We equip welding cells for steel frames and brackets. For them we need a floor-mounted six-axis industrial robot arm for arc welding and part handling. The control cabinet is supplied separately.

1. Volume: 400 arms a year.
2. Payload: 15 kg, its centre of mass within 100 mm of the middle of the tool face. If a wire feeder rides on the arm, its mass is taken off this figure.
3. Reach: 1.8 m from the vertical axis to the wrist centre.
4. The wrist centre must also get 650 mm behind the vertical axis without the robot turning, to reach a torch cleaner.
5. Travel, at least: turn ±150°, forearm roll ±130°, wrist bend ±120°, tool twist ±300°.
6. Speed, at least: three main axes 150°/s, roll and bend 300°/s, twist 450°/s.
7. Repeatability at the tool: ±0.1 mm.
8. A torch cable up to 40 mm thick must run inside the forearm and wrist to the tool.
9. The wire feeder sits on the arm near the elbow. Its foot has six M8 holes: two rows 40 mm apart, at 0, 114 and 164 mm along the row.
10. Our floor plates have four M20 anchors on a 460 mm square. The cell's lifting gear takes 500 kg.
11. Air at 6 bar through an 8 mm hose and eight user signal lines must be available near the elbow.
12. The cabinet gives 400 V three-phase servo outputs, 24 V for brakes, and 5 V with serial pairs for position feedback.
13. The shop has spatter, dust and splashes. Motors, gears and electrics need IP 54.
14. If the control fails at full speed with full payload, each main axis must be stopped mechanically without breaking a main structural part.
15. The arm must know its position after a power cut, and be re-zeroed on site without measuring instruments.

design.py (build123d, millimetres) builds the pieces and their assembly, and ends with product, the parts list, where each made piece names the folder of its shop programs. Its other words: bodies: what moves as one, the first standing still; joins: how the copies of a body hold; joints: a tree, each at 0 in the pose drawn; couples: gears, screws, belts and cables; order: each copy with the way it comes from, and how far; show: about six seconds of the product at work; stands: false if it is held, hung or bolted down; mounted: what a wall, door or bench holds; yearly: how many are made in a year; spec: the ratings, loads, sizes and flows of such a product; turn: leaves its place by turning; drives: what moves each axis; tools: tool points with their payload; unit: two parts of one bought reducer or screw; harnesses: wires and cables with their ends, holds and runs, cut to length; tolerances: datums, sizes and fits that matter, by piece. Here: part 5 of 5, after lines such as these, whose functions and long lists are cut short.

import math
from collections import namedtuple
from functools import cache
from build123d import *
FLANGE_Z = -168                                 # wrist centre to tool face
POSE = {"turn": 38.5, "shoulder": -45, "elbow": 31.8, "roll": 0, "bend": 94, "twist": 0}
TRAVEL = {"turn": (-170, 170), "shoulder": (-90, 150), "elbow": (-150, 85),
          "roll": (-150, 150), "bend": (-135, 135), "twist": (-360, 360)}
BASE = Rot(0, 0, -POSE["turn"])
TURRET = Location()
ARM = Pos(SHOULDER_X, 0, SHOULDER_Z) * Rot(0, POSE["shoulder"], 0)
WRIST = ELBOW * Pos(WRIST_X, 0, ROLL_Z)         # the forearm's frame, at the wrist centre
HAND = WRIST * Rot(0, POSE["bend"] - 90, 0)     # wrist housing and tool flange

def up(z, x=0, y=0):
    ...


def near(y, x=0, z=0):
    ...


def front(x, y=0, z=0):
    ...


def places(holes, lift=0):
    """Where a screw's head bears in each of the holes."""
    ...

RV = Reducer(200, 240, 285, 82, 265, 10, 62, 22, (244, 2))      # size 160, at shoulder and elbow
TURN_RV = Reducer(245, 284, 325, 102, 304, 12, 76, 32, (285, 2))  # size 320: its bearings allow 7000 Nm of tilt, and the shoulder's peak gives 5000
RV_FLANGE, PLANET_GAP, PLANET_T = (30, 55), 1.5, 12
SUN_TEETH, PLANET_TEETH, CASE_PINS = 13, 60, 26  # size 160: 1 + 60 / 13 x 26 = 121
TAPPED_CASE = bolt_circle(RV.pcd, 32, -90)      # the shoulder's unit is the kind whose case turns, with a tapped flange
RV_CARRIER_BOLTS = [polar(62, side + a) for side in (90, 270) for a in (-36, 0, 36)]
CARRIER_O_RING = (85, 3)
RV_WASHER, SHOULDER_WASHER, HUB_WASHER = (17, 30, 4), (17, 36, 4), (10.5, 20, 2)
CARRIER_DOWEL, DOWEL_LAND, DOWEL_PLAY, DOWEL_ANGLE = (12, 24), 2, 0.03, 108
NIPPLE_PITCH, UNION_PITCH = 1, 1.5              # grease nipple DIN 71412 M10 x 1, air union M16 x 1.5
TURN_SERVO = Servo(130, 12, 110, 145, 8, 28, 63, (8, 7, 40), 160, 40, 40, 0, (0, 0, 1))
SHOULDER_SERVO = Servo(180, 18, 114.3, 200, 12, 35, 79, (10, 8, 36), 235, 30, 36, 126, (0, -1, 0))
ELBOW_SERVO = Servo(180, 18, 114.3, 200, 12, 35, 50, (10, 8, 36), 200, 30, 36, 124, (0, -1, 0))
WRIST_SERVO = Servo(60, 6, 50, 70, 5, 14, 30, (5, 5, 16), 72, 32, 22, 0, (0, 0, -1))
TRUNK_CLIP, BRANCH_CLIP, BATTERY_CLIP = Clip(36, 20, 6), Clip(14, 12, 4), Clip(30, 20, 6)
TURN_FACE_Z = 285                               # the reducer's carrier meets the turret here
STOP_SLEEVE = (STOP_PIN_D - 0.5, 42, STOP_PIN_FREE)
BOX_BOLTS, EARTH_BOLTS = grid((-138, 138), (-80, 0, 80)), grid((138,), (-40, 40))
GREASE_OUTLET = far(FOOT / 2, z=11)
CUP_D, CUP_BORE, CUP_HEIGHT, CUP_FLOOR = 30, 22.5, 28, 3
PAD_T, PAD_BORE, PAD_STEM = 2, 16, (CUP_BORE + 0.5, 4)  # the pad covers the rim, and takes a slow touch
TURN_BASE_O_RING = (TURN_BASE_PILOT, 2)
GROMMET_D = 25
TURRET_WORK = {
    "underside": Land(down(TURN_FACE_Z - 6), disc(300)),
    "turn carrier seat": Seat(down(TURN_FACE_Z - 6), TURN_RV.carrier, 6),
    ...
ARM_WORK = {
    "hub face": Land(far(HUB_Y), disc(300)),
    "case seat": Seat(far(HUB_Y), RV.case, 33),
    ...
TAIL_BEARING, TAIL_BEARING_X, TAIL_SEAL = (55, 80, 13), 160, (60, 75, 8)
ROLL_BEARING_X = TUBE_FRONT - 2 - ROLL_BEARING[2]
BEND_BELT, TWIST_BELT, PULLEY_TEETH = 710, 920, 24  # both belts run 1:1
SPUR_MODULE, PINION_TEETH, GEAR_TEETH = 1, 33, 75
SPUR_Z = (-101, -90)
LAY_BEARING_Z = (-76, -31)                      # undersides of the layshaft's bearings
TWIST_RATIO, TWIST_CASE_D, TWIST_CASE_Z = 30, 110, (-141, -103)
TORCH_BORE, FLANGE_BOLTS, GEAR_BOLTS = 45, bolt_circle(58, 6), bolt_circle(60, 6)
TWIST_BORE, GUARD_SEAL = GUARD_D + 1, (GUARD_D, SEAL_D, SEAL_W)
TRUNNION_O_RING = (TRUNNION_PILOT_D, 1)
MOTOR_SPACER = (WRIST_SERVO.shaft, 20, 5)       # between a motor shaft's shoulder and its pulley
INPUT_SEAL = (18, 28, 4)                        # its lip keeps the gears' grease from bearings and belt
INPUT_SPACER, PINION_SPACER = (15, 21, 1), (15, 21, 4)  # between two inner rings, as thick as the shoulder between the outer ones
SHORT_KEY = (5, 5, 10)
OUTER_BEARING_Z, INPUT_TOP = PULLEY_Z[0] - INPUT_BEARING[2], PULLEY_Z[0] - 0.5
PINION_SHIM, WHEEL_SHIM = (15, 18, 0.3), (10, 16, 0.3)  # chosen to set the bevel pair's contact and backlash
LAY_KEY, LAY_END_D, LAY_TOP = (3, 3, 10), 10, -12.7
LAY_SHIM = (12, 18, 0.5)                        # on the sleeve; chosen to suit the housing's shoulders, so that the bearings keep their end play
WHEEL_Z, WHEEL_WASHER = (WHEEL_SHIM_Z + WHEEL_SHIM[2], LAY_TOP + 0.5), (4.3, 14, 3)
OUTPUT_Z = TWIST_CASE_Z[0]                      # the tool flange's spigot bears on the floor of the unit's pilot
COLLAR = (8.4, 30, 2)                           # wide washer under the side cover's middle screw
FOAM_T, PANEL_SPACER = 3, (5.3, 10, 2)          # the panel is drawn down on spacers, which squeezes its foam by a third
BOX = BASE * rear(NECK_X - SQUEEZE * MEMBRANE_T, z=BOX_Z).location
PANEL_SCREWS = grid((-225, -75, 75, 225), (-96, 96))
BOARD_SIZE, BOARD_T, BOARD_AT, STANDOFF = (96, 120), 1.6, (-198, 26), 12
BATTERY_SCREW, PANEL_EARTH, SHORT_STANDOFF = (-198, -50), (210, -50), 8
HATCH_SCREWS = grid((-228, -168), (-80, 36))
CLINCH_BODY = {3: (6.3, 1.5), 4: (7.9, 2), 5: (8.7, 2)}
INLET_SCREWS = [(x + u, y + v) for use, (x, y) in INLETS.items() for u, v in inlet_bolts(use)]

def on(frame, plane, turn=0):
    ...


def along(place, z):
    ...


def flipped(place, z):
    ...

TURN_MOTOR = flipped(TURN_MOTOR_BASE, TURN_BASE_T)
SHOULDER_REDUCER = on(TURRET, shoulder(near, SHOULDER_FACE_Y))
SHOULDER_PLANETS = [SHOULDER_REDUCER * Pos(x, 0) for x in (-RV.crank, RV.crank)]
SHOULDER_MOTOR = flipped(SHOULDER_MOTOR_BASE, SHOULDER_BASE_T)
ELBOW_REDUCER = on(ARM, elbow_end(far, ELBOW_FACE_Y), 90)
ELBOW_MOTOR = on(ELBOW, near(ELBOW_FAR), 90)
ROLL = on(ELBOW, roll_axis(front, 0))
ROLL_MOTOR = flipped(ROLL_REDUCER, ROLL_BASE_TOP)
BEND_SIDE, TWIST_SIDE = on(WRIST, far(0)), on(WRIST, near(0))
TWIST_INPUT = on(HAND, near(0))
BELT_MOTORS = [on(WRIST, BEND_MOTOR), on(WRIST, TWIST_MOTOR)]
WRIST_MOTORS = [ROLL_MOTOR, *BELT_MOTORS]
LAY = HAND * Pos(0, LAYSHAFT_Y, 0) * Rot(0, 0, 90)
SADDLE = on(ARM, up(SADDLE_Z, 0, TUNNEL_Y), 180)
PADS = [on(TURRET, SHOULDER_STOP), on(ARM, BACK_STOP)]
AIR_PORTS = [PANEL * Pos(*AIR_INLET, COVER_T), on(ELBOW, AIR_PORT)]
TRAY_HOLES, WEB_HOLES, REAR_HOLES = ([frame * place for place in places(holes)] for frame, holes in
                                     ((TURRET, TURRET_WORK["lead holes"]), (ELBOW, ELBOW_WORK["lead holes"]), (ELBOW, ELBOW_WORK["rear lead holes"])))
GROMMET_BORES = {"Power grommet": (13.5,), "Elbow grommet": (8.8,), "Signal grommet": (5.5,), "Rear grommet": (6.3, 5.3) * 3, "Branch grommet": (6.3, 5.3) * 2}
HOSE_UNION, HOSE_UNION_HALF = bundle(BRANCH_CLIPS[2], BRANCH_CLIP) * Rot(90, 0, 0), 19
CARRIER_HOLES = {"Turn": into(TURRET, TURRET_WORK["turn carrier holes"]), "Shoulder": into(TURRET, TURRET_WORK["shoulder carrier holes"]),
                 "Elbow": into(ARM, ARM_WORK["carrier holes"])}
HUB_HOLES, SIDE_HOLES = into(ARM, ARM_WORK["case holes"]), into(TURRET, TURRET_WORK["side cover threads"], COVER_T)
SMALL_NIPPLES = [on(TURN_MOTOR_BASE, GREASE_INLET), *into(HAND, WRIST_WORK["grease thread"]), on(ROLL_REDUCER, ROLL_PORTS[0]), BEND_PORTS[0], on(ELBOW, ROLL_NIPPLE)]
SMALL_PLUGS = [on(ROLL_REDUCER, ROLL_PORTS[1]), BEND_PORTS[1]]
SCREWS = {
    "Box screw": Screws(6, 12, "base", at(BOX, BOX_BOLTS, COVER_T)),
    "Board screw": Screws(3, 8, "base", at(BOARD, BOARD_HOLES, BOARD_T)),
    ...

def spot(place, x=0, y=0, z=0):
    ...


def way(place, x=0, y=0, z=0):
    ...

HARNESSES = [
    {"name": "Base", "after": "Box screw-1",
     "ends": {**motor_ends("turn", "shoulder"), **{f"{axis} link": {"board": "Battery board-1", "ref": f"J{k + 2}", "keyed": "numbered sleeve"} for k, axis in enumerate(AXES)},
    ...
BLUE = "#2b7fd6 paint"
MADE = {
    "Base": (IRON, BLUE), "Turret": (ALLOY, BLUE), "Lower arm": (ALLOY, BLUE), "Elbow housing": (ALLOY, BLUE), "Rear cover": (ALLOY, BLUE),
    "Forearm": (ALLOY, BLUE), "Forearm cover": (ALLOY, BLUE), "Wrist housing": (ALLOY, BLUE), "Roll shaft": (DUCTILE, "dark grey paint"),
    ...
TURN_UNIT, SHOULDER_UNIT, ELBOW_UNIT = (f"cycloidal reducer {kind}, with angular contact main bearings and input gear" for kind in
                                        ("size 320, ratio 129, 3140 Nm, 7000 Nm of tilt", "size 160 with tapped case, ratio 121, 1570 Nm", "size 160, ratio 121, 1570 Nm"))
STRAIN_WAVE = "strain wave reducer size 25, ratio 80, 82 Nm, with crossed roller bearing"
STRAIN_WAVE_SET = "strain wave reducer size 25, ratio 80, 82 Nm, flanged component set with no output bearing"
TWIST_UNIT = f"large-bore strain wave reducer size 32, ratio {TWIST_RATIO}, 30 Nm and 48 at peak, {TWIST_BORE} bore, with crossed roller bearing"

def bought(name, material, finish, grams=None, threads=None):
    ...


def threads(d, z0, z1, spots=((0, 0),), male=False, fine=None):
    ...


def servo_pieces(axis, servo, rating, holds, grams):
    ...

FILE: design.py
def bearing_pieces(use, name, grams=None):
    return {f"{use} bearing {side} ring": bought(name, "bearing steel 100Cr6", "steel", round(grams * share)) if grams else {"bought": name}
            for side, share in (("inner", 0.35), ("outer", 0.65))}


BOUGHT = {
    **servo_pieces("Turn", TURN_SERVO, "3 kW 9.8 Nm, to 5000 rpm", 14, (8000, 2800, 1700, 500)),
    **servo_pieces("Shoulder", SHOULDER_SERVO, "3.7 kW 23.5 Nm, to 4000 rpm", 43, (17500, 6500, 3400, 600)),
    **servo_pieces("Elbow", ELBOW_SERVO, "1.8 kW 11.5 Nm, to 4000 rpm", 19.6, (11500, 4200, 2700, 600)),
    **servo_pieces("Wrist", WRIST_SERVO, "400 W 1.27 Nm, to 6000 rpm", 1.27, (850, 300, 450, 100)),
    "Turn reducer case": bought(TURN_UNIT, "steel", "steel", 17000),
    "Turn reducer carrier": bought(TURN_UNIT, "steel", "steel", 27300, threads(16, 0, 28, RV_CARRIER_BOLTS)),
    "Turn input gear": bought(TURN_UNIT, "steel", "steel", 1500),
    "Tapped reducer case": bought(SHOULDER_UNIT, "steel", BLUE, 11500, threads(RV.screw, RV_FLANGE[1], RV_FLANGE[0], TAPPED_CASE)),
    "Shoulder reducer carrier": bought(SHOULDER_UNIT, "steel", "steel", 12900, threads(16, 0, 28, RV_CARRIER_BOLTS)),
    "Shoulder reducer planet": bought(SHOULDER_UNIT, "steel", "steel", 1000),
    "Shoulder input gear": bought(SHOULDER_UNIT, "steel", "steel", 1950),
    "Reducer case": bought(ELBOW_UNIT, "steel", BLUE, 11500),
    "Reducer carrier": bought(ELBOW_UNIT, "steel", "steel", 14900, threads(16, 0, 28, RV_CARRIER_BOLTS)),
    "Elbow input gear": bought(ELBOW_UNIT, "steel", "steel", 530),
    "Circular spline": bought(STRAIN_WAVE, "steel", "steel", 880),
    "Flexspline": bought(STRAIN_WAVE, "steel", "steel", 340),
    "Wave generator": bought(STRAIN_WAVE, "steel", "steel", 200),
    "Roll circular spline": bought(STRAIN_WAVE_SET, "steel", "steel", 640),
    "Roll flexspline": bought(STRAIN_WAVE_SET, "steel", "steel", 185),
    "Roll wave generator": bought(STRAIN_WAVE_SET, "steel", "steel", 200),
    "Twist circular spline": bought(TWIST_UNIT, "steel", "steel", 1300),
    "Twist flexspline": bought(TWIST_UNIT, "steel", "steel", 440, threads(5, OUTPUT_Z, OUTPUT_Z + 9, FLANGE_BOLTS)),
    "Twist wave generator": bought(TWIST_UNIT, "steel", "steel", 440, threads(3, SPUR_Z[0], SPUR_Z[0] - 7, GEAR_BOLTS)),
    **bearing_pieces("Roll", "preloaded crossed roller bearing RB15025UU, sealed on both sides, with grease groove, 150 x 210 x 25", 3160),
    **bearing_pieces("Tail", "ball bearing 6911 C3, 55 x 80 x 13", 185),
    **bearing_pieces("Trunnion", "ball bearing 6810-2RS, 50 x 65 x 7", 52),
    **bearing_pieces("Input", "BEARING 6902"),
    **bearing_pieces("Layshaft", "BEARING 6901"),
    "Hub seal": bought("shaft lip seal 50 x 65 x 8", "rubber FKM", "black rubber", 18),
    "Roll seal": bought("shaft lip seal 160 x 185 x 10", "rubber FKM", "black rubber", 95),
    "Tail seal": bought("shaft lip seal {} x {} x {}".format(*TAIL_SEAL), "rubber FKM", "black rubber", 21),
    "Guard seal": bought("shaft lip seal {} x {} x {}".format(*GUARD_SEAL), "rubber FKM", "black rubber", 19),
    "Flange seal": bought("shaft lip seal 80 x 100 x 10", "rubber FKM", "black rubber", 42),
    "Input seal": bought("shaft lip seal {} x {} x {}".format(*INPUT_SEAL), "rubber FKM", "black rubber", 3),
    "Gear cap": bought("sealing end cap 47 x 7", "rubber NBR", "black rubber", 20),
    **{f"{use} O ring": {"bought": "ORING {}x{}".format(*size)} for use, size in
       (("Turn case", TURN_RV.o_ring), ("Case", RV.o_ring), ("Carrier", CARRIER_O_RING), ("Motor base", TURN_BASE_O_RING), ("Trunnion", TRUNNION_O_RING))},
    "Bend belt": bought(f"toothed belt HTD {BEND_BELT}-5M-10", "rubber CR", "black rubber", 28),
    "Twist belt": bought(f"toothed belt HTD {TWIST_BELT}-5M-10", "rubber CR", "black rubber", 36),
    **{f"{use} key": bought("parallel key DIN 6885 A {} x {} x {}".format(*key), "steel C45", "steel") for use, key in
       (("Turn", TURN_SERVO.key), ("Main", SHOULDER_SERVO.key), ("Small", WRIST_SERVO.key), ("Short", SHORT_KEY), ("Wheel", LAY_KEY))},
    **{name: bought("{} {} x {} x {}".format(kind, *size), "steel", "steel") for name, kind, size in
       (("Input spacer", "shim washer DIN 988", INPUT_SPACER), ("Pinion shim", "shim washer", PINION_SHIM), ("Wheel shim", "shim washer DIN 988", WHEEL_SHIM),
        ("Layshaft shim", "shim washer DIN 988", LAY_SHIM), ("Wheel washer", "shaft end washer", WHEEL_WASHER),
        ("Pinion spacer", "ground spacer ring", PINION_SPACER), ("Motor spacer", "ground spacer ring", MOTOR_SPACER))},
    "Panel spacer": bought("spacer washer {} x {} x {}".format(*PANEL_SPACER), "steel", "zinc steel"),
    **{f"{axis} washer": bought("hardened washer {} x {} x {}, 300 HV".format(*size), "steel", finish) for axis, size, finish in
       (("Turn", RV_WASHER, "blackened steel"), ("Shoulder", SHOULDER_WASHER, "blackened steel"), ("Elbow", RV_WASHER, BLUE), ("Hub", HUB_WASHER, BLUE))},
    "Cover washer": bought("wide washer {} x {} x {}".format(*COLLAR), "steel", BLUE),
    "Toothed washer": bought("serrated lock washer DIN 6798 A 6.4", "steel", "zinc steel"),  # drawn pressed flat
    "Box spacer": {"bought": "ISO7089 M6", "finish": "zinc steel"},
    "Carrier dowel": bought("hardened diamond locating pin {} x {}".format(*CARRIER_DOWEL), "steel", "steel"),
    "Stop sleeve": bought("polyurethane buffer tube {} x {} x {}, 90 Shore A".format(*STOP_SLEEVE), "TPE", "black rubber"),
    **{name: {"bought": f"ISO4026 M{d}x{d}", "finish": BLUE} for name, d in (("Small grease plug", 6), ("Grease plug", 10), ("Large grease plug", 12))},
    "Stop pad": bought(f"polyurethane flanged buffer bush {PAD_BORE} x {PAD_STEM[0]:g} x {PAD_STEM[1]}, flange {CUP_D} x {PAD_T}, 90 Shore A", "TPE", "black rubber"),
    "Grease nipple": bought("grease nipple DIN 71412 A M10 x 1", "steel", BLUE, 9, threads(10, 0, -8, male=True, fine=NIPPLE_PITCH)),
    "Small grease nipple": bought("grease nipple DIN 71412 A M6", "steel", BLUE, 4, threads(6, 0, -6, male=True)),
    "Thread plug": bought("screw plug M12", "HDPE", "yellow plastic", 2, threads(12, 0, -10, male=True)),
    "Air union": bought("bulkhead air union M16 x 1.5 with sealing ring, for 8 mm hose", "brass", BLUE, 130, threads(16, 0, -12, male=True, fine=UNION_PITCH)),
    "Union nut": {"bought": f"ISO4035 M16x{UNION_PITCH}"},
    "Hose union": bought("push-in straight union for 8 mm hose, 10 bar", "brass", "nickel", 24),
    "Cabinet socket": bought("heavy-duty bulkhead socket size 16 B with gasket, coding pins and crimp insert, 40 pins, 500 V 16 A", "aluminium", "grey paint", 210),
    "Power socket": bought("heavy-duty bulkhead socket size 24 B with gasket and crimp insert, 46 pins and leading PE terminal, 500 V 16 A", "aluminium", "grey paint", 260),
    "User socket": bought("circular flange socket with gasket, shell 22, 9 pins, 250 V 5 A", "aluminium", "aluminium", 45),
    "Socket cap": bought("push-on dust cap for the flange socket", "rubber NBR", "black rubber", 60),
    "Battery": bought("lithium battery pack 3.6 V 4 Ah, two ER6 cells with diodes, fuse and lead", "steel", "white plastic", 58),
    "Trunk clip": bought(f"rubber-lined P-clip {TRUNK_CLIP.d}", "steel", "zinc steel", 44),
    "Battery clip": bought(f"rubber-lined P-clip {BATTERY_CLIP.d}", "steel", "zinc steel", 38),
    "Branch clip": bought(f"rubber-lined P-clip {BRANCH_CLIP.d}", "steel", "zinc steel", 8),
    **{name: bought(f"{'multiple ' * (len(bores) > 1)}cable grommet {GROMMET_D} x {' + '.join(map(str, bores))}", "rubber EPDM", "black rubber") for name, bores in GROMMET_BORES.items()},
    "Short standoff": {"bought": f"STANDOFF M6x{SHORT_STANDOFF}", "finish": BLUE},
    "Standoff": {"bought": f"STANDOFF M3x{STANDOFF}", "finish": BLUE},
    **{f"Clinch nut M{d}": {"bought": f"CLINCH M{d}"} for d in CLINCH_BODY},
    **{name: {"bought": f"ISO4762 M{row.d}x{row.length}", "finish": BLUE if row.painted else "blackened steel"} for name, row in SCREWS.items()},
}


def numbered(name, count):
    return [f"{name}-{k + 1}" for k in range(count)]


def motor_case(axis, k=1):
    return [f"{axis} {part}-{k}" for part in ("stator", "brake", "encoder")]


def rings(use, side, *which):
    return [f"{use} bearing {side} ring-{k}" for k in which or (1,)]


BODIES = {
    "base": ["Base-1"],
    "turret": ["Turret-1", "Top cover-1", "Side cover-1", "Cover washer-1", "Thread plug-1", "Thread plug-2", "Crush cup-1", "Stop pad-1", "Trunk clip-2", "Power grommet-1", "Signal grommet-1",
               *numbered("Conduit jaw", 2), "Turn reducer carrier-1", "Shoulder reducer carrier-1", *numbered("Carrier dowel", 2), "Carrier O ring-1", "Carrier O ring-2", "Hub seal-1", "Hub seal-2",
               "Turn motor base-1", "Shoulder motor base-1", *motor_case("Turn"), *motor_case("Shoulder"),
               *numbered("Turn washer", 6), *numbered("Shoulder washer", 6), "Motor base O ring-1", "Small grease nipple-1", "Branch clip-3", "Hose union-1"],
    "lower arm": ["Lower arm-1", "Tapped reducer case-1", "Case O ring-1", "Reducer carrier-1", "Carrier O ring-3", "Elbow cap-1", "Grease nipple-1", "Grease plug-1", "Arm saddle-1",
                  *numbered("Elbow washer", 6), *numbered("Hub washer", len(HUB_HOLES)), "Carrier dowel-3", "Crush cup-2", "Stop pad-2", "Stop pin-2", "Stop sleeve-2", "Stop pin-3", "Stop sleeve-3"],
    "elbow housing": ["Elbow housing-1", "Reducer case-1", "Case O ring-2", "Hub seal-3", *motor_case("Elbow"), "Clamp plate-1", "Conduit clamp-1", "Conduit clamp-2",
                      "Socket plate-1", "User socket-2", "Socket cap-1", "Air union-2", "Branch clip-1", "Elbow grommet-1", "Signal grommet-2", "Rear cover-1",
                      "Rear grommet-1", "Branch grommet-1", "Small grease nipple-3", "Small grease nipple-5", "Small grease plug-1", *rings("Tail", "outer"), "Tail spacer-1", "Tail seal-1", "Coil liner-1", "Coil lid-1",
                      "Roll motor base-1", "Roll circular spline-1", *motor_case("Wrist"), *rings("Roll", "outer"), "Roll retainer-1", "Roll seal-1", "Grease nipple-2", "Grease plug-2"],
    "forearm": ["Forearm-1", "Roll shaft-1", "Roll flexspline-1", *rings("Roll", "inner"), *rings("Tail", "inner"), "Roll flange-1", "Branch clip-2", "Branch grommet-2", "Torch tube-1", "Small grease nipple-4", "Small grease plug-2",
                *numbered("Cover gasket", 2), *numbered("Forearm cover", 2), *numbered("Motor plate", 2), *motor_case("Wrist", 2), *motor_case("Wrist", 3),
                "Bend belt-1", "Twist belt-1", "Circular spline-1", "Bend input cover-1", "Input seal-1", *rings("Input", "outer", 1, 2), "Trunnion holder-1", *rings("Trunnion", "outer")],
    "wrist": ["Wrist housing-1", "Flexspline-1", "Trunnion-1", *rings("Trunnion", "inner"), *rings("Input", "outer", 3, 4), *rings("Layshaft", "outer", 1, 2),
              "Gear cap-1", "Small grease nipple-2", "Input seal-2", "Trunnion O ring-1", "Guard seal-1", "Twist circular spline-1", "Nose-1", "Flange seal-1"],
    "tool flange": ["Tool flange-1", "Guard tube-1", "Twist flexspline-1"],
    "twist generator": ["Twist gear-1", "Twist wave generator-1"],
    "turn rotor": ["Turn rotor-1", "Turn key-1", "Turn input gear-1"],
    "shoulder rotor": ["Shoulder rotor-1", "Main key-1", "Shoulder input gear-1"],
    **{f"shoulder planet {k}": [f"Shoulder reducer planet-{k}"] for k in (1, 2)},
    "elbow rotor": ["Elbow rotor-1", "Main key-2", "Elbow input gear-1"],
    "roll rotor": ["Wrist rotor-1", "Small key-1", "Roll wave generator-1"],
    "bend rotor": ["Wrist rotor-2", "Small key-2", "Motor spacer-1", "Belt pulley-1", "Pulley cap-1"],
    "twist rotor": ["Wrist rotor-3", "Small key-3", "Motor spacer-2", "Belt pulley-2", "Pulley cap-2"],
    "bend input": ["Bend shaft-1", "Small key-4", "Short key-1", "Wave generator-1", "Belt pulley-3", "Pulley cap-3", "Input spacer-1", *rings("Input", "inner", 1, 2)],
    "twist input": ["Bevel pinion-1", "Small key-5", "Belt pulley-4", "Pulley cap-4", "Pinion spacer-1", "Pinion shim-1", *rings("Input", "inner", 3, 4)],
    "layshaft": ["Layshaft-1", "Bevel wheel-1", "Wheel key-1", "Wheel washer-1", "Wheel shim-1", "Layshaft sleeve-1", "Layshaft shim-1", *rings("Layshaft", "inner", 1, 2)],
}
for screw_name, screw_row in SCREWS.items():
    BODIES[screw_row.body] += numbered(screw_name, len(screw_row.places))

# Clinch parts flow into their sheet, and lip seals and the end cap are sold oversize; they are drawn at their holes' sizes
PRESSED = {
    "Connector box-1": [*numbered("Standoff", 4), *numbered("Clinch nut M5", len(PANEL_SCREWS)), "Short standoff-1"],
    "Connector panel-1": [*numbered("Clinch nut M3", 4), *numbered("Clinch nut M4", len(INLET_SCREWS + HATCH_SCREWS)), "Short standoff-2"],
    "Stop pin-1": ["Stop sleeve-1"],
    "Stop pin-2": ["Stop sleeve-2"],
    "Stop pin-3": ["Stop sleeve-3"],
    "Crush cup-1": ["Stop pad-1"],
    "Crush cup-2": ["Stop pad-2"],
    "Turn reducer carrier-1": ["Carrier dowel-1"],
    "Shoulder reducer carrier-1": ["Carrier dowel-2"],
    "Reducer carrier-1": ["Carrier dowel-3"],
    "Turn motor base-1": ["Hub seal-1"],
    "Turret-1": ["Hub seal-2", "Power grommet-1", "Signal grommet-1"],
    "Lower arm-1": ["Elbow cap-1"],
    "Elbow housing-1": ["Hub seal-3", "Elbow grommet-1", "Signal grommet-2", "Rear grommet-1", "Branch grommet-1", "Tail seal-1"],
    "Roll shaft-1": rings("Tail", "inner"),
    "User socket-2": ["Socket cap-1"],
    "Roll retainer-1": ["Roll seal-1"],
    "Forearm-1": ["Branch grommet-2"],
    "Bend input cover-1": [*rings("Input", "outer", 1, 2), "Input seal-1"],
    "Trunnion-1": [*rings("Trunnion", "inner"), *rings("Input", "outer", 3, 4), "Input seal-2"],
    "Wrist housing-1": ["Guard seal-1", "Gear cap-1", *rings("Layshaft", "outer", 1, 2)],
    "Nose-1": ["Flange seal-1"],
}


def put(place, travel, *copies):
    """A step: the copies come down the z of a place, or up it if travel is negative."""
    return {"put": list(copies), "from": way(place, z=math.copysign(1, travel)), "travel": abs(travel)}


def drive_in(name):
    row = SCREWS[name]
    return put(row.places[0], row.length + 2, *numbered(name, len(row.places)))


def bolt_carrier(axis):
    return [put(CARRIER_HOLES[axis][0], 25, *numbered(f"{axis} washer", len(CARRIER_HOLES[axis]))), drive_in(f"{axis} carrier screw")]


def bearing(use, k=1):
    return rings(use, "inner", k) + rings(use, "outer", k)


def bench(name, first, *more):
    return {"group": name, "steps": [{"put": first}, *more]}


def key_in(place, key):
    return put(place * Rot(0, 90, 0), 12, key)


def geared_motor(axis, motor, key, travel):
    group = f"{axis.lower()} motor"
    return [bench(group, [*motor_case(axis), f"{axis} rotor-1"], key_in(motor, key), put(motor, 90, f"{axis} input gear-1"), drive_in(f"{axis} gear screw")),
            put(motor, -travel, f"@{group}"), drive_in(f"{axis} motor screw")]


def belted_motor(axis, k, pulley):
    group, motor = f"{axis.lower()} motor", WRIST_MOTORS[k - 1]
    return [bench(group, [*motor_case("Wrist", k), f"Wrist rotor-{k}"], put(motor, 40, f"Motor plate-{k - 1}"), drive_in(f"{axis} motor screw"),
                  put(motor, 40, f"Motor spacer-{k - 1}"), key_in(motor, f"Small key-{k}"), put(motor, 40, pulley)),
            put(motor, 170, f"@{group}"), drive_in(f"{axis} plate screw")]


NEAR_SIDE = on(TURRET, near(0))
ORDER = [
    {"put": ["Base-1"]},
    bench("stop", ["Stop pin-1"], put(BASE, 70, "Stop sleeve-1")), put(BASE, 70, "@stop"), put(on(BASE, GREASE_OUTLET), 20, "Large grease plug-1"), put(BASE, 300, "Glide ring-1"),
    bench("battery", ["Battery clip-1"], put(BOX * Rot(0, 90, 0), 60, "Battery-1")),
    bench("box", ["Connector box-1"], put(on(BOX, front(0)), -10, "Box end-1"), put(on(BOX, front(0)), 10, "Box end-2"),
          put(BOX, -15, *numbered("Standoff", 4), "Short standoff-1"),
          *[{"put": numbered("Clinch nut M5", len(PANEL_SCREWS))[k::2], "path": [way(BOX, z=-3), way(BOX, y=inward), way(BOX, z=20)]} for k, inward in enumerate((20, -20))],
          put(BOX, 120, "Battery board-1"), drive_in("Board screw"), {"put": ["@battery"], "path": [way(BOX, z=50), way(BOX, y=25), way(BOX, z=80)]}, drive_in("Battery screw")),
    put(BOX, 10, "Box membrane-1"), put(BOX, 10, *numbered("Box spacer", len(BOX_BOLTS + EARTH_BOLTS))), put(BOX, 40, "@box"), drive_in("Box screw"),
    # The base harness is laid into the open gallery, and its clip is closed round it.
    put(BASE, 300, "Trunk clip-1"), drive_in("Base clip screw"), put(BOX, 120, *numbered("Toothed washer", 2)), drive_in("Earth screw"),
    # turn
    put(BASE, 80, "Turn case O ring-1"), put(BASE, 140, "Turn reducer case-1", "Turn reducer carrier-1"), drive_in("Turn case screw"), put(BASE, 20, "Carrier O ring-1", "Carrier dowel-1"),
    # The turret hangs over the base while the harness's free leg is led up through the deck and clipped under it.
    bench("union", ["Branch clip-3"], put(HOSE_UNION, 40, "Hose union-1")),
    bench("front stop", ["Crush cup-1"], put(PADS[0], 10, "Stop pad-1")),
    bench("turret", ["Turret-1"], put(PADS[0], 15, "@front stop"), drive_in("Front pad screw"), put(TRAY_HOLES[0], 15, "Power grommet-1", "Signal grommet-1"),
          put(BASE, -40, "Trunk clip-2"), drive_in("Turret clip screw"), put(BASE, 130, "@union"), drive_in("Hose clip screw")),
    put(BASE, 60, "@turret"), *bolt_carrier("Turn"), put(BASE, 20, "Motor base O ring-1"),
    bench("turn motor base", ["Turn motor base-1"], put(BASE, 30, "Hub seal-1"), put(SMALL_NIPPLES[0], 12, "Small grease nipple-1")),
    {"put": ["@turn motor base"], "path": [[0, 0, 20], [-24, 0, 0], [0, 0, 640]]}, drive_in("Turn base screw"),
    *geared_motor("Turn", TURN_MOTOR, "Turn key-1", 780),
    # shoulder
    bench("shoulder reducer", ["Tapped reducer case-1", "Shoulder reducer carrier-1", *numbered("Shoulder reducer planet", 2)], put(NEAR_SIDE, -20, "Carrier O ring-2", "Carrier dowel-2")),
    put(NEAR_SIDE, 80, "@shoulder reducer"), *bolt_carrier("Shoulder"),
    put(NEAR_SIDE, -130, "Hub seal-2"), put(NEAR_SIDE, -20, "Shoulder motor base-1"), drive_in("Shoulder base screw"),
    *geared_motor("Shoulder", SHOULDER_MOTOR, "Main key-1", 280),
    bench("back stop", ["Crush cup-2"], put(PADS[1], 10, "Stop pad-2")),
    bench("lower arm", ["Lower arm-1"], put(PADS[1], 15, "@back stop"), drive_in("Back pad screw")),
    put(NEAR_SIDE, 70, "Case O ring-1"), put(NEAR_SIDE, 70, "@lower arm"), put(NEAR_SIDE, 15, *numbered("Hub washer", len(HUB_HOLES))), drive_in("Hub screw"),
    put(NEAR_SIDE, 15, "Grease nipple-1", "Grease plug-1"),
    # elbow: its stop pins are set with retaining compound
    *[step for k in (2, 3) for step in (bench(f"stop {k}", [f"Stop pin-{k}"], put(NEAR_SIDE, -70, f"Stop sleeve-{k}")), put(NEAR_SIDE, -70, f"@stop {k}"))],
    bench("elbow", ["Elbow housing-1"], put(NEAR_SIDE, 50, "Case O ring-2"), put(NEAR_SIDE, 100, "Reducer case-1", "Reducer carrier-1"), drive_in("Elbow case screw"),
          put(NEAR_SIDE, 20, "Carrier O ring-3", "Carrier dowel-3"), drive_in("Elbow stop screw"), drive_in("Gauge screw"),
          put(NEAR_SIDE, -30, "Hub seal-3", "Elbow grommet-1", "Signal grommet-2", "Grease nipple-2", "Grease plug-2"), put(ROLL, -20, "Rear grommet-1", "Branch grommet-1"),
          put(ROLL, -60, "Tail seal-1"), put(SMALL_NIPPLES[4], 12, "Small grease nipple-5")),
    put(NEAR_SIDE, -140, "@elbow"), *bolt_carrier("Elbow"), put(NEAR_SIDE, 60, "Elbow cap-1"),
    *geared_motor("Elbow", ELBOW_MOTOR, "Main key-2", 110),
    # roll: the forearm harness is drawn through the shaft and coiled on the bench; its tail is led through the rear wall by way of the hatch
    put(ROLL, 260, "Coil liner-1"), drive_in("Liner screw"),
    bench("roll shaft", ["Roll shaft-1"], put(ROLL, 40, *bearing("Roll")), put(ROLL, -110, "Branch clip-2"), drive_in("Disc clip screw")),
    put(ROLL, 280, "Branch clip-1"), drive_in("Elbow clip screw"),
    put(ROLL, 260, "@roll shaft"), put(ROLL, 20, "Roll retainer-1"), drive_in("Retainer screw"), put(ROLL, 20, "Roll seal-1"),
    put(ROLL, 40, "Roll flange-1"), drive_in("Journal screw"),
    put(NEAR_SIDE, -20, "Coil lid-1"), drive_in("Coil lid screw"),
    put(ROLL, -240, *bearing("Tail")), put(ROLL, -240, "Tail spacer-1"), put(ROLL, -240, "Roll circular spline-1", "Roll flexspline-1"), drive_in("Roll hub screw"),
    bench("roll motor", [*motor_case("Wrist"), "Wrist rotor-1"], key_in(ROLL_MOTOR, "Small key-1"), put(ROLL, 40, "Roll motor base-1"), drive_in("Roll motor screw"),
          put(ROLL, 30, "Roll wave generator-1"), drive_in("Roll generator screw"), put(SMALL_NIPPLES[2], 12, "Small grease nipple-3"), put(SMALL_PLUGS[0], 12, "Small grease plug-1")),
    put(ROLL, -230, "@roll motor"), drive_in("Roll reducer screw"),
    # forearm and wrist
    bench("forearm", ["Forearm-1"], put(ROLL, -340, "Torch tube-1"), {"put": ["Branch grommet-2"], "path": [way(WRIST, x=45), way(WRIST, y=-80)]}),
    put(ROLL, 20, "@forearm"), drive_in("Root screw"),
    bench("layshaft", ["Layshaft-1"], put(LAY, 80, *bearing("Layshaft")), put(LAY, 70, "Layshaft sleeve-1")),
    bench("twist reducer", ["Twist circular spline-1", "Twist flexspline-1", "Twist wave generator-1"], put(LAY, 20, "Twist gear-1"), drive_in("Twist gear screw")),
    bench("tool flange", ["Tool flange-1"], put(LAY, 20, "Guard tube-1")),
    bench("wrist", ["Wrist housing-1"], put(LAY, -40, "Guard seal-1"), put(LAY, -110, "@layshaft"), put(LAY, 80, "Layshaft shim-1"), put(LAY, 80, *bearing("Layshaft", 2)), put(LAY, 70, "Wheel shim-1"),
          {"put": ["Wheel key-1"], "path": [way(LAY, x=6), way(LAY, z=70)]},
          put(LAY, 70, "Bevel wheel-1"), put(LAY, 60, "Wheel washer-1"), drive_in("Wheel screw"), put(LAY, 15, "Gear cap-1"),
          put(LAY, -40, "@twist reducer"), drive_in("Twist reducer screw"), put(LAY, -45, "Nose-1"), drive_in("Nose screw"), put(LAY, -15, "Flange seal-1"),
          put(LAY, -100, "@tool flange"), drive_in("Flange screw"), put(SMALL_NIPPLES[1], 12, "Small grease nipple-2"), drive_in("Vent screw"),
          put(TWIST_SIDE, 10, "Trunnion O ring-1")),
    put(ROLL, 170, "@wrist"),
    put(BEND_SIDE, 80, "Circular spline-1", "Flexspline-1"), drive_in("Bend hub screw"),
    bench("bend input", ["Bend input cover-1"], put(BEND_SIDE, -25, *bearing("Input", 1)), put(BEND_SIDE, 15, "Input spacer-1"), put(BEND_SIDE, 15, *bearing("Input", 2)),
          put(BEND_SIDE, -15, "Input seal-1"), put(BEND_SIDE, 20, "Small grease nipple-4", "Small grease plug-2"),
          put(BEND_SIDE, -50, "Bend shaft-1"), key_in(BEND_SIDE, "Short key-1"), put(BEND_SIDE, -20, "Wave generator-1"), drive_in("Bend generator screw"), key_in(BEND_SIDE, "Small key-4")),
    put(BEND_SIDE, 70, "@bend input"), drive_in("Bend reducer screw"), put(BEND_SIDE, 30, "Belt pulley-3"),

    bench("trunnion", ["Trunnion-1"], put(TWIST_SIDE, -15, *bearing("Input", 3)), put(TWIST_SIDE, 15, "Pinion spacer-1"), put(TWIST_SIDE, 15, *bearing("Input", 4)),
          put(TWIST_SIDE, -10, "Pinion shim-1"), put(TWIST_SIDE, -10, "Input seal-2"), put(TWIST_SIDE, -50, "Bevel pinion-1"), key_in(TWIST_INPUT, "Small key-5")),
    put(TWIST_SIDE, 60, "@trunnion"), drive_in("Trunnion screw"), put(TWIST_SIDE, 40, *bearing("Trunnion")), put(TWIST_SIDE, 40, "Trunnion holder-1"),
    drive_in("Holder screw"), put(TWIST_SIDE, 30, "Belt pulley-4"),
    *belted_motor("Bend", 2, "Belt pulley-1"), *belted_motor("Twist", 3, "Belt pulley-2"),
    put(BEND_SIDE, 25, "Bend belt-1"), put(BEND_SIDE, 15, "Pulley cap-1", "Pulley cap-3"), drive_in("Bend motor pulley screw"), drive_in("Bend pulley screw"),
    put(TWIST_SIDE, 25, "Twist belt-1"), put(TWIST_SIDE, 15, "Pulley cap-2", "Pulley cap-4"), drive_in("Twist motor pulley screw"), drive_in("Twist pulley screw"),
    # The arm harness is drawn in its conduit through the slack saddle and the clamp plate, and then its three clamps are closed.
    {"put": ["Arm saddle-1"], "turn": {"at": spot(SADDLE), "axis": [0, 1, 0], "angle": 90}, "path": [way(ARM, x=-26), way(ARM, z=190), [0, -160, 0]]},
    put(BASE, 100, "Conduit jaw-1"), put(NEAR_SIDE, 10, "Clamp plate-1"),
    drive_in("Arm saddle screw"), put(BASE, 100, "Conduit jaw-2"), put(BASE, 130, *numbered("Jaw screw", 2)),
    put(ROLL, 50, "Conduit clamp-1"), put(ROLL, -50, "Conduit clamp-2"), drive_in("Clamp screw"),
    put(NEAR_SIDE, 20, "Air union-2"),  # the hose is drawn out through the port and pushed into the union, which then turns on it
    put(NEAR_SIDE, 30, "Socket plate-1"), drive_in("Socket plate screw"), put(NEAR_SIDE, 30, "User socket-2"), drive_in("User socket screw"), put(NEAR_SIDE, 30, "Socket cap-1"),
    put(NEAR_SIDE, 100, "Side cover-1"), put(NEAR_SIDE, 10, "Cover washer-1"), drive_in("Side cover screw"), drive_in("Wing screw"),
    put(BASE, 40, "Top cover-1"), drive_in("Top cover screw"), put(BASE, 15, "Thread plug-1", "Thread plug-2"),
    put(ROLL, -220, "Rear cover-1"), drive_in("Rear cover screw"),
    put(TWIST_SIDE, 25, "Cover gasket-1"), put(TWIST_SIDE, 25, "Forearm cover-1"), drive_in("Near cover screw"),
    put(BEND_SIDE, 25, "Cover gasket-2"), put(BEND_SIDE, 25, "Forearm cover-2"), drive_in("Far cover screw"),
    bench("panel", ["Connector panel-1"], put(BOX, -10, *PRESSED["Connector panel-1"]), put(BOX, 20, "Cabinet socket-1", "Power socket-1", "User socket-1", "Air union-1"),
          drive_in("Inlet screw"), drive_in("User inlet screw"), put(BOX, -15, "Union nut-1", "Toothed washer-3"), drive_in("Panel earth screw")),
    put(BOX, 10, "Panel gasket-1"), put(BOX, 10, *numbered("Panel spacer", len(PANEL_SCREWS))), put(BOX, 30, "@panel"), drive_in("Panel screw"),
    put(BOX, 10, "Lid gasket-1"), put(BOX, 10, "Battery lid-1"), drive_in("Lid screw"),
]


def hinge(name, carrier, moved, place):
    joint = {"name": name, "type": "hinge", "on": carrier, "moves": moved, "at": spot(place), "axis": way(place, z=1)}
    return {**joint, "range": [end - POSE[name] for end in TRAVEL[name]]} if name in TRAVEL else joint


def drive(joint, motor, k, rated, peak, speed, **more):
    return {"joint": joint, "by": [f"{motor} stator-{k}", f"{motor} rotor-{k}"], "rated": rated, "peak": peak, "speed": speed, "brake": True, **more}


def located(work, *pairs):
    """Each carrier's seat and its dowel hole are cut in one set-up."""
    middles = [place for seat, hole in pairs for place in (work[seat].plane.location, *places(work[hole]))]
    return {"general": "ISO 2768-mK", "features": [{"at": spot(place, z=-3), "size": "H7", "position": 0.08} for place in middles]}


product = {
    "name": "Six-axis industrial robot arm, 15 kg, 1.8 m",
    "yearly": 400,
    "pieces": {**{name: {"folder": name.lower().replace(" ", "_"), "material": material, "finish": finish} for name, (material, finish) in MADE.items()}, **BOUGHT},
    "bodies": BODIES,
    "joins": [*[[copy, host, "press"] for host, copies in PRESSED.items() for copy in copies], ["Torch tube-1", "Forearm-1", "glue"], ["Guard tube-1", "Tool flange-1", "glue"], ["Battery clip-1", "Battery-1", "clamp"],
              ["Branch clip-3", "Hose union-1", "clamp"], ["Stop pin-1", "Base-1", "rests"], ["Glide ring-1", "Base-1", "glue"], *[[f"Stop pin-{k}", "Lower arm-1", "glue"] for k in (2, 3)],
              *[[copy, "Connector box-1", "weld"] for copy in numbered("Box end", 2)]],  # TIG, all round
    "joints": [
        hinge("turn", "base", "turret", on(TURRET, up(TURN_FACE_Z - 45))),
        hinge("shoulder", "turret", "lower arm", flipped(SHOULDER_REDUCER, 45)),
        hinge("elbow", "lower arm", "elbow housing", along(ELBOW_REDUCER, 45)),
        hinge("roll", "elbow housing", "forearm", along(ROLL, ROLL_BEARING_X)),
        hinge("bend", "forearm", "wrist", BEND_SIDE),
        hinge("twist", "wrist", "tool flange", flipped(HAND, OUTPUT_Z)),
        hinge("turn rotor", "turret", "turn rotor", TURN_MOTOR),
        *[hinge(f"shoulder planet {k}", "turret", f"shoulder planet {k}", along(place, RV.length / 2)) for k, place in enumerate(SHOULDER_PLANETS, 1)],
        hinge("shoulder rotor", "turret", "shoulder rotor", SHOULDER_MOTOR),
        hinge("elbow rotor", "elbow housing", "elbow rotor", ELBOW_MOTOR),
        hinge("roll rotor", "elbow housing", "roll rotor", ROLL_MOTOR),
        hinge("bend input", "forearm", "bend input", along(BEND_SIDE, OUTER_BEARING_Z)),
        hinge("bend rotor", "forearm", "bend rotor", BELT_MOTORS[0]),
        hinge("twist generator", "wrist", "twist generator", flipped(HAND, TWIST_CASE_Z[1])),
        hinge("layshaft", "wrist", "layshaft", along(LAY, LAY_BEARING_Z[1])),
        hinge("twist input", "wrist", "twist input", along(TWIST_SIDE, OUTER_BEARING_Z)),
        hinge("twist rotor", "forearm", "twist rotor", BELT_MOTORS[1]),
    ],
    "couples": [
        {"follows": "turn rotor", "drive": "turn", "ratio": -128, "between": ["Turn input gear-1", "Turn reducer carrier-1"], "unit": True},
        # At the shoulder the carrier stands still, and the case is the output.
        *[{"follows": f"shoulder planet {k}", "drive": "shoulder", "ratio": -CASE_PINS, "between": [f"Shoulder reducer planet-{k}", "Tapped reducer case-1"], "unit": True} for k in (1, 2)],
        {"follows": "shoulder rotor", "drive": "shoulder planet 1", "ratio": -PLANET_TEETH / SUN_TEETH, "between": ["Shoulder input gear-1", "Shoulder reducer planet-1"], "unit": True},
        {"follows": "elbow rotor", "drive": "elbow", "ratio": 121, "between": ["Elbow input gear-1", "Reducer carrier-1"], "unit": True},
        {"follows": "roll rotor", "drive": "roll", "ratio": -80, "between": ["Roll wave generator-1", "Roll flexspline-1"], "unit": True},
        {"follows": "bend input", "drive": "bend", "ratio": -80, "between": ["Wave generator-1", "Flexspline-1"], "unit": True},
        {"follows": "bend rotor", "drive": "bend input", "between": ["Belt pulley-1", "Belt pulley-3"], "belt": "Bend belt-1"},
        {"follows": "twist generator", "drive": "twist", "ratio": -TWIST_RATIO, "between": ["Twist wave generator-1", "Twist flexspline-1"], "unit": True},
        {"follows": "layshaft", "drive": "twist generator", "ratio": GEAR_TEETH / PINION_TEETH, "between": ["Layshaft-1", "Twist gear-1"]},
        {"follows": "twist input", "drive": "layshaft", "ratio": 1, "between": ["Bevel pinion-1", "Bevel wheel-1"]},
        {"follows": "twist rotor", "drive": "twist input", "between": ["Belt pulley-2", "Belt pulley-4"], "belt": "Twist belt-1"},  # this rotor also turns with the bend
    ],
    # Motor torque x ratio x 0.8, or the reducer's rating where that is less.
    "drives": [drive("turn", "Turn", 1, 1000, 3000, 175), drive("shoulder", "Shoulder", 1, 1570, 3920, 175), drive("elbow", "Elbow", 1, 1110, 2780, 175),
               drive("roll", "Wrist", 1, 80, 178, 340), drive("bend", "Wrist", 2, 80, 178, 340), drive("twist", "Wrist", 3, 30, 48, 520, **{"with": "bend"})],
    "tools": [{"on": "Tool flange-1", "at": spot(HAND, z=FLANGE_Z), "payload_kg": 15}],
    "tolerances": {"Turret": located(TURRET_WORK, *[(f"{axis} carrier seat", f"{axis} dowel hole") for axis in ("turn", "shoulder")]),
                   "Lower arm": located(ARM_WORK, ("carrier seat", "dowel hole"))},
    "harnesses": HARNESSES,
    "order": ORDER,
    "show": [{"move": {"turn": -95, "shoulder": 55, "elbow": -30, "bend": -25}, "seconds": 1.5},
             {"move": {"shoulder": 85, "elbow": -38, "roll": 40, "bend": -45, "twist": -180}, "seconds": 1},
             {"move": {"turn": -35, "shoulder": 80, "elbow": -28, "roll": -40, "twist": 190}, "seconds": 2.2, "steady": True},
             {"move": {"turn": 0, "shoulder": 15, "elbow": -160, "roll": 0, "bend": -170, "twist": 0}, "seconds": 1.8},
             {"move": {"turn": 0, "shoulder": 0, "elbow": 0, "roll": 0, "bend": 0, "twist": 0}, "seconds": 1.6}],
    "stands": False,
    "mounted": ["Base-1"],
    "spec": {"grams": 430000, "volts": 400, "ip": 54, "loads": [{"on": "Tool flange-1", "newtons": 150, "way": [0, 0, -1]}],
             "flows": [{"of": "air", "bar": 6, "in": spot(AIR_PORTS[0], z=18), "out": spot(AIR_PORTS[1], z=18), "bore": 4}]},
}
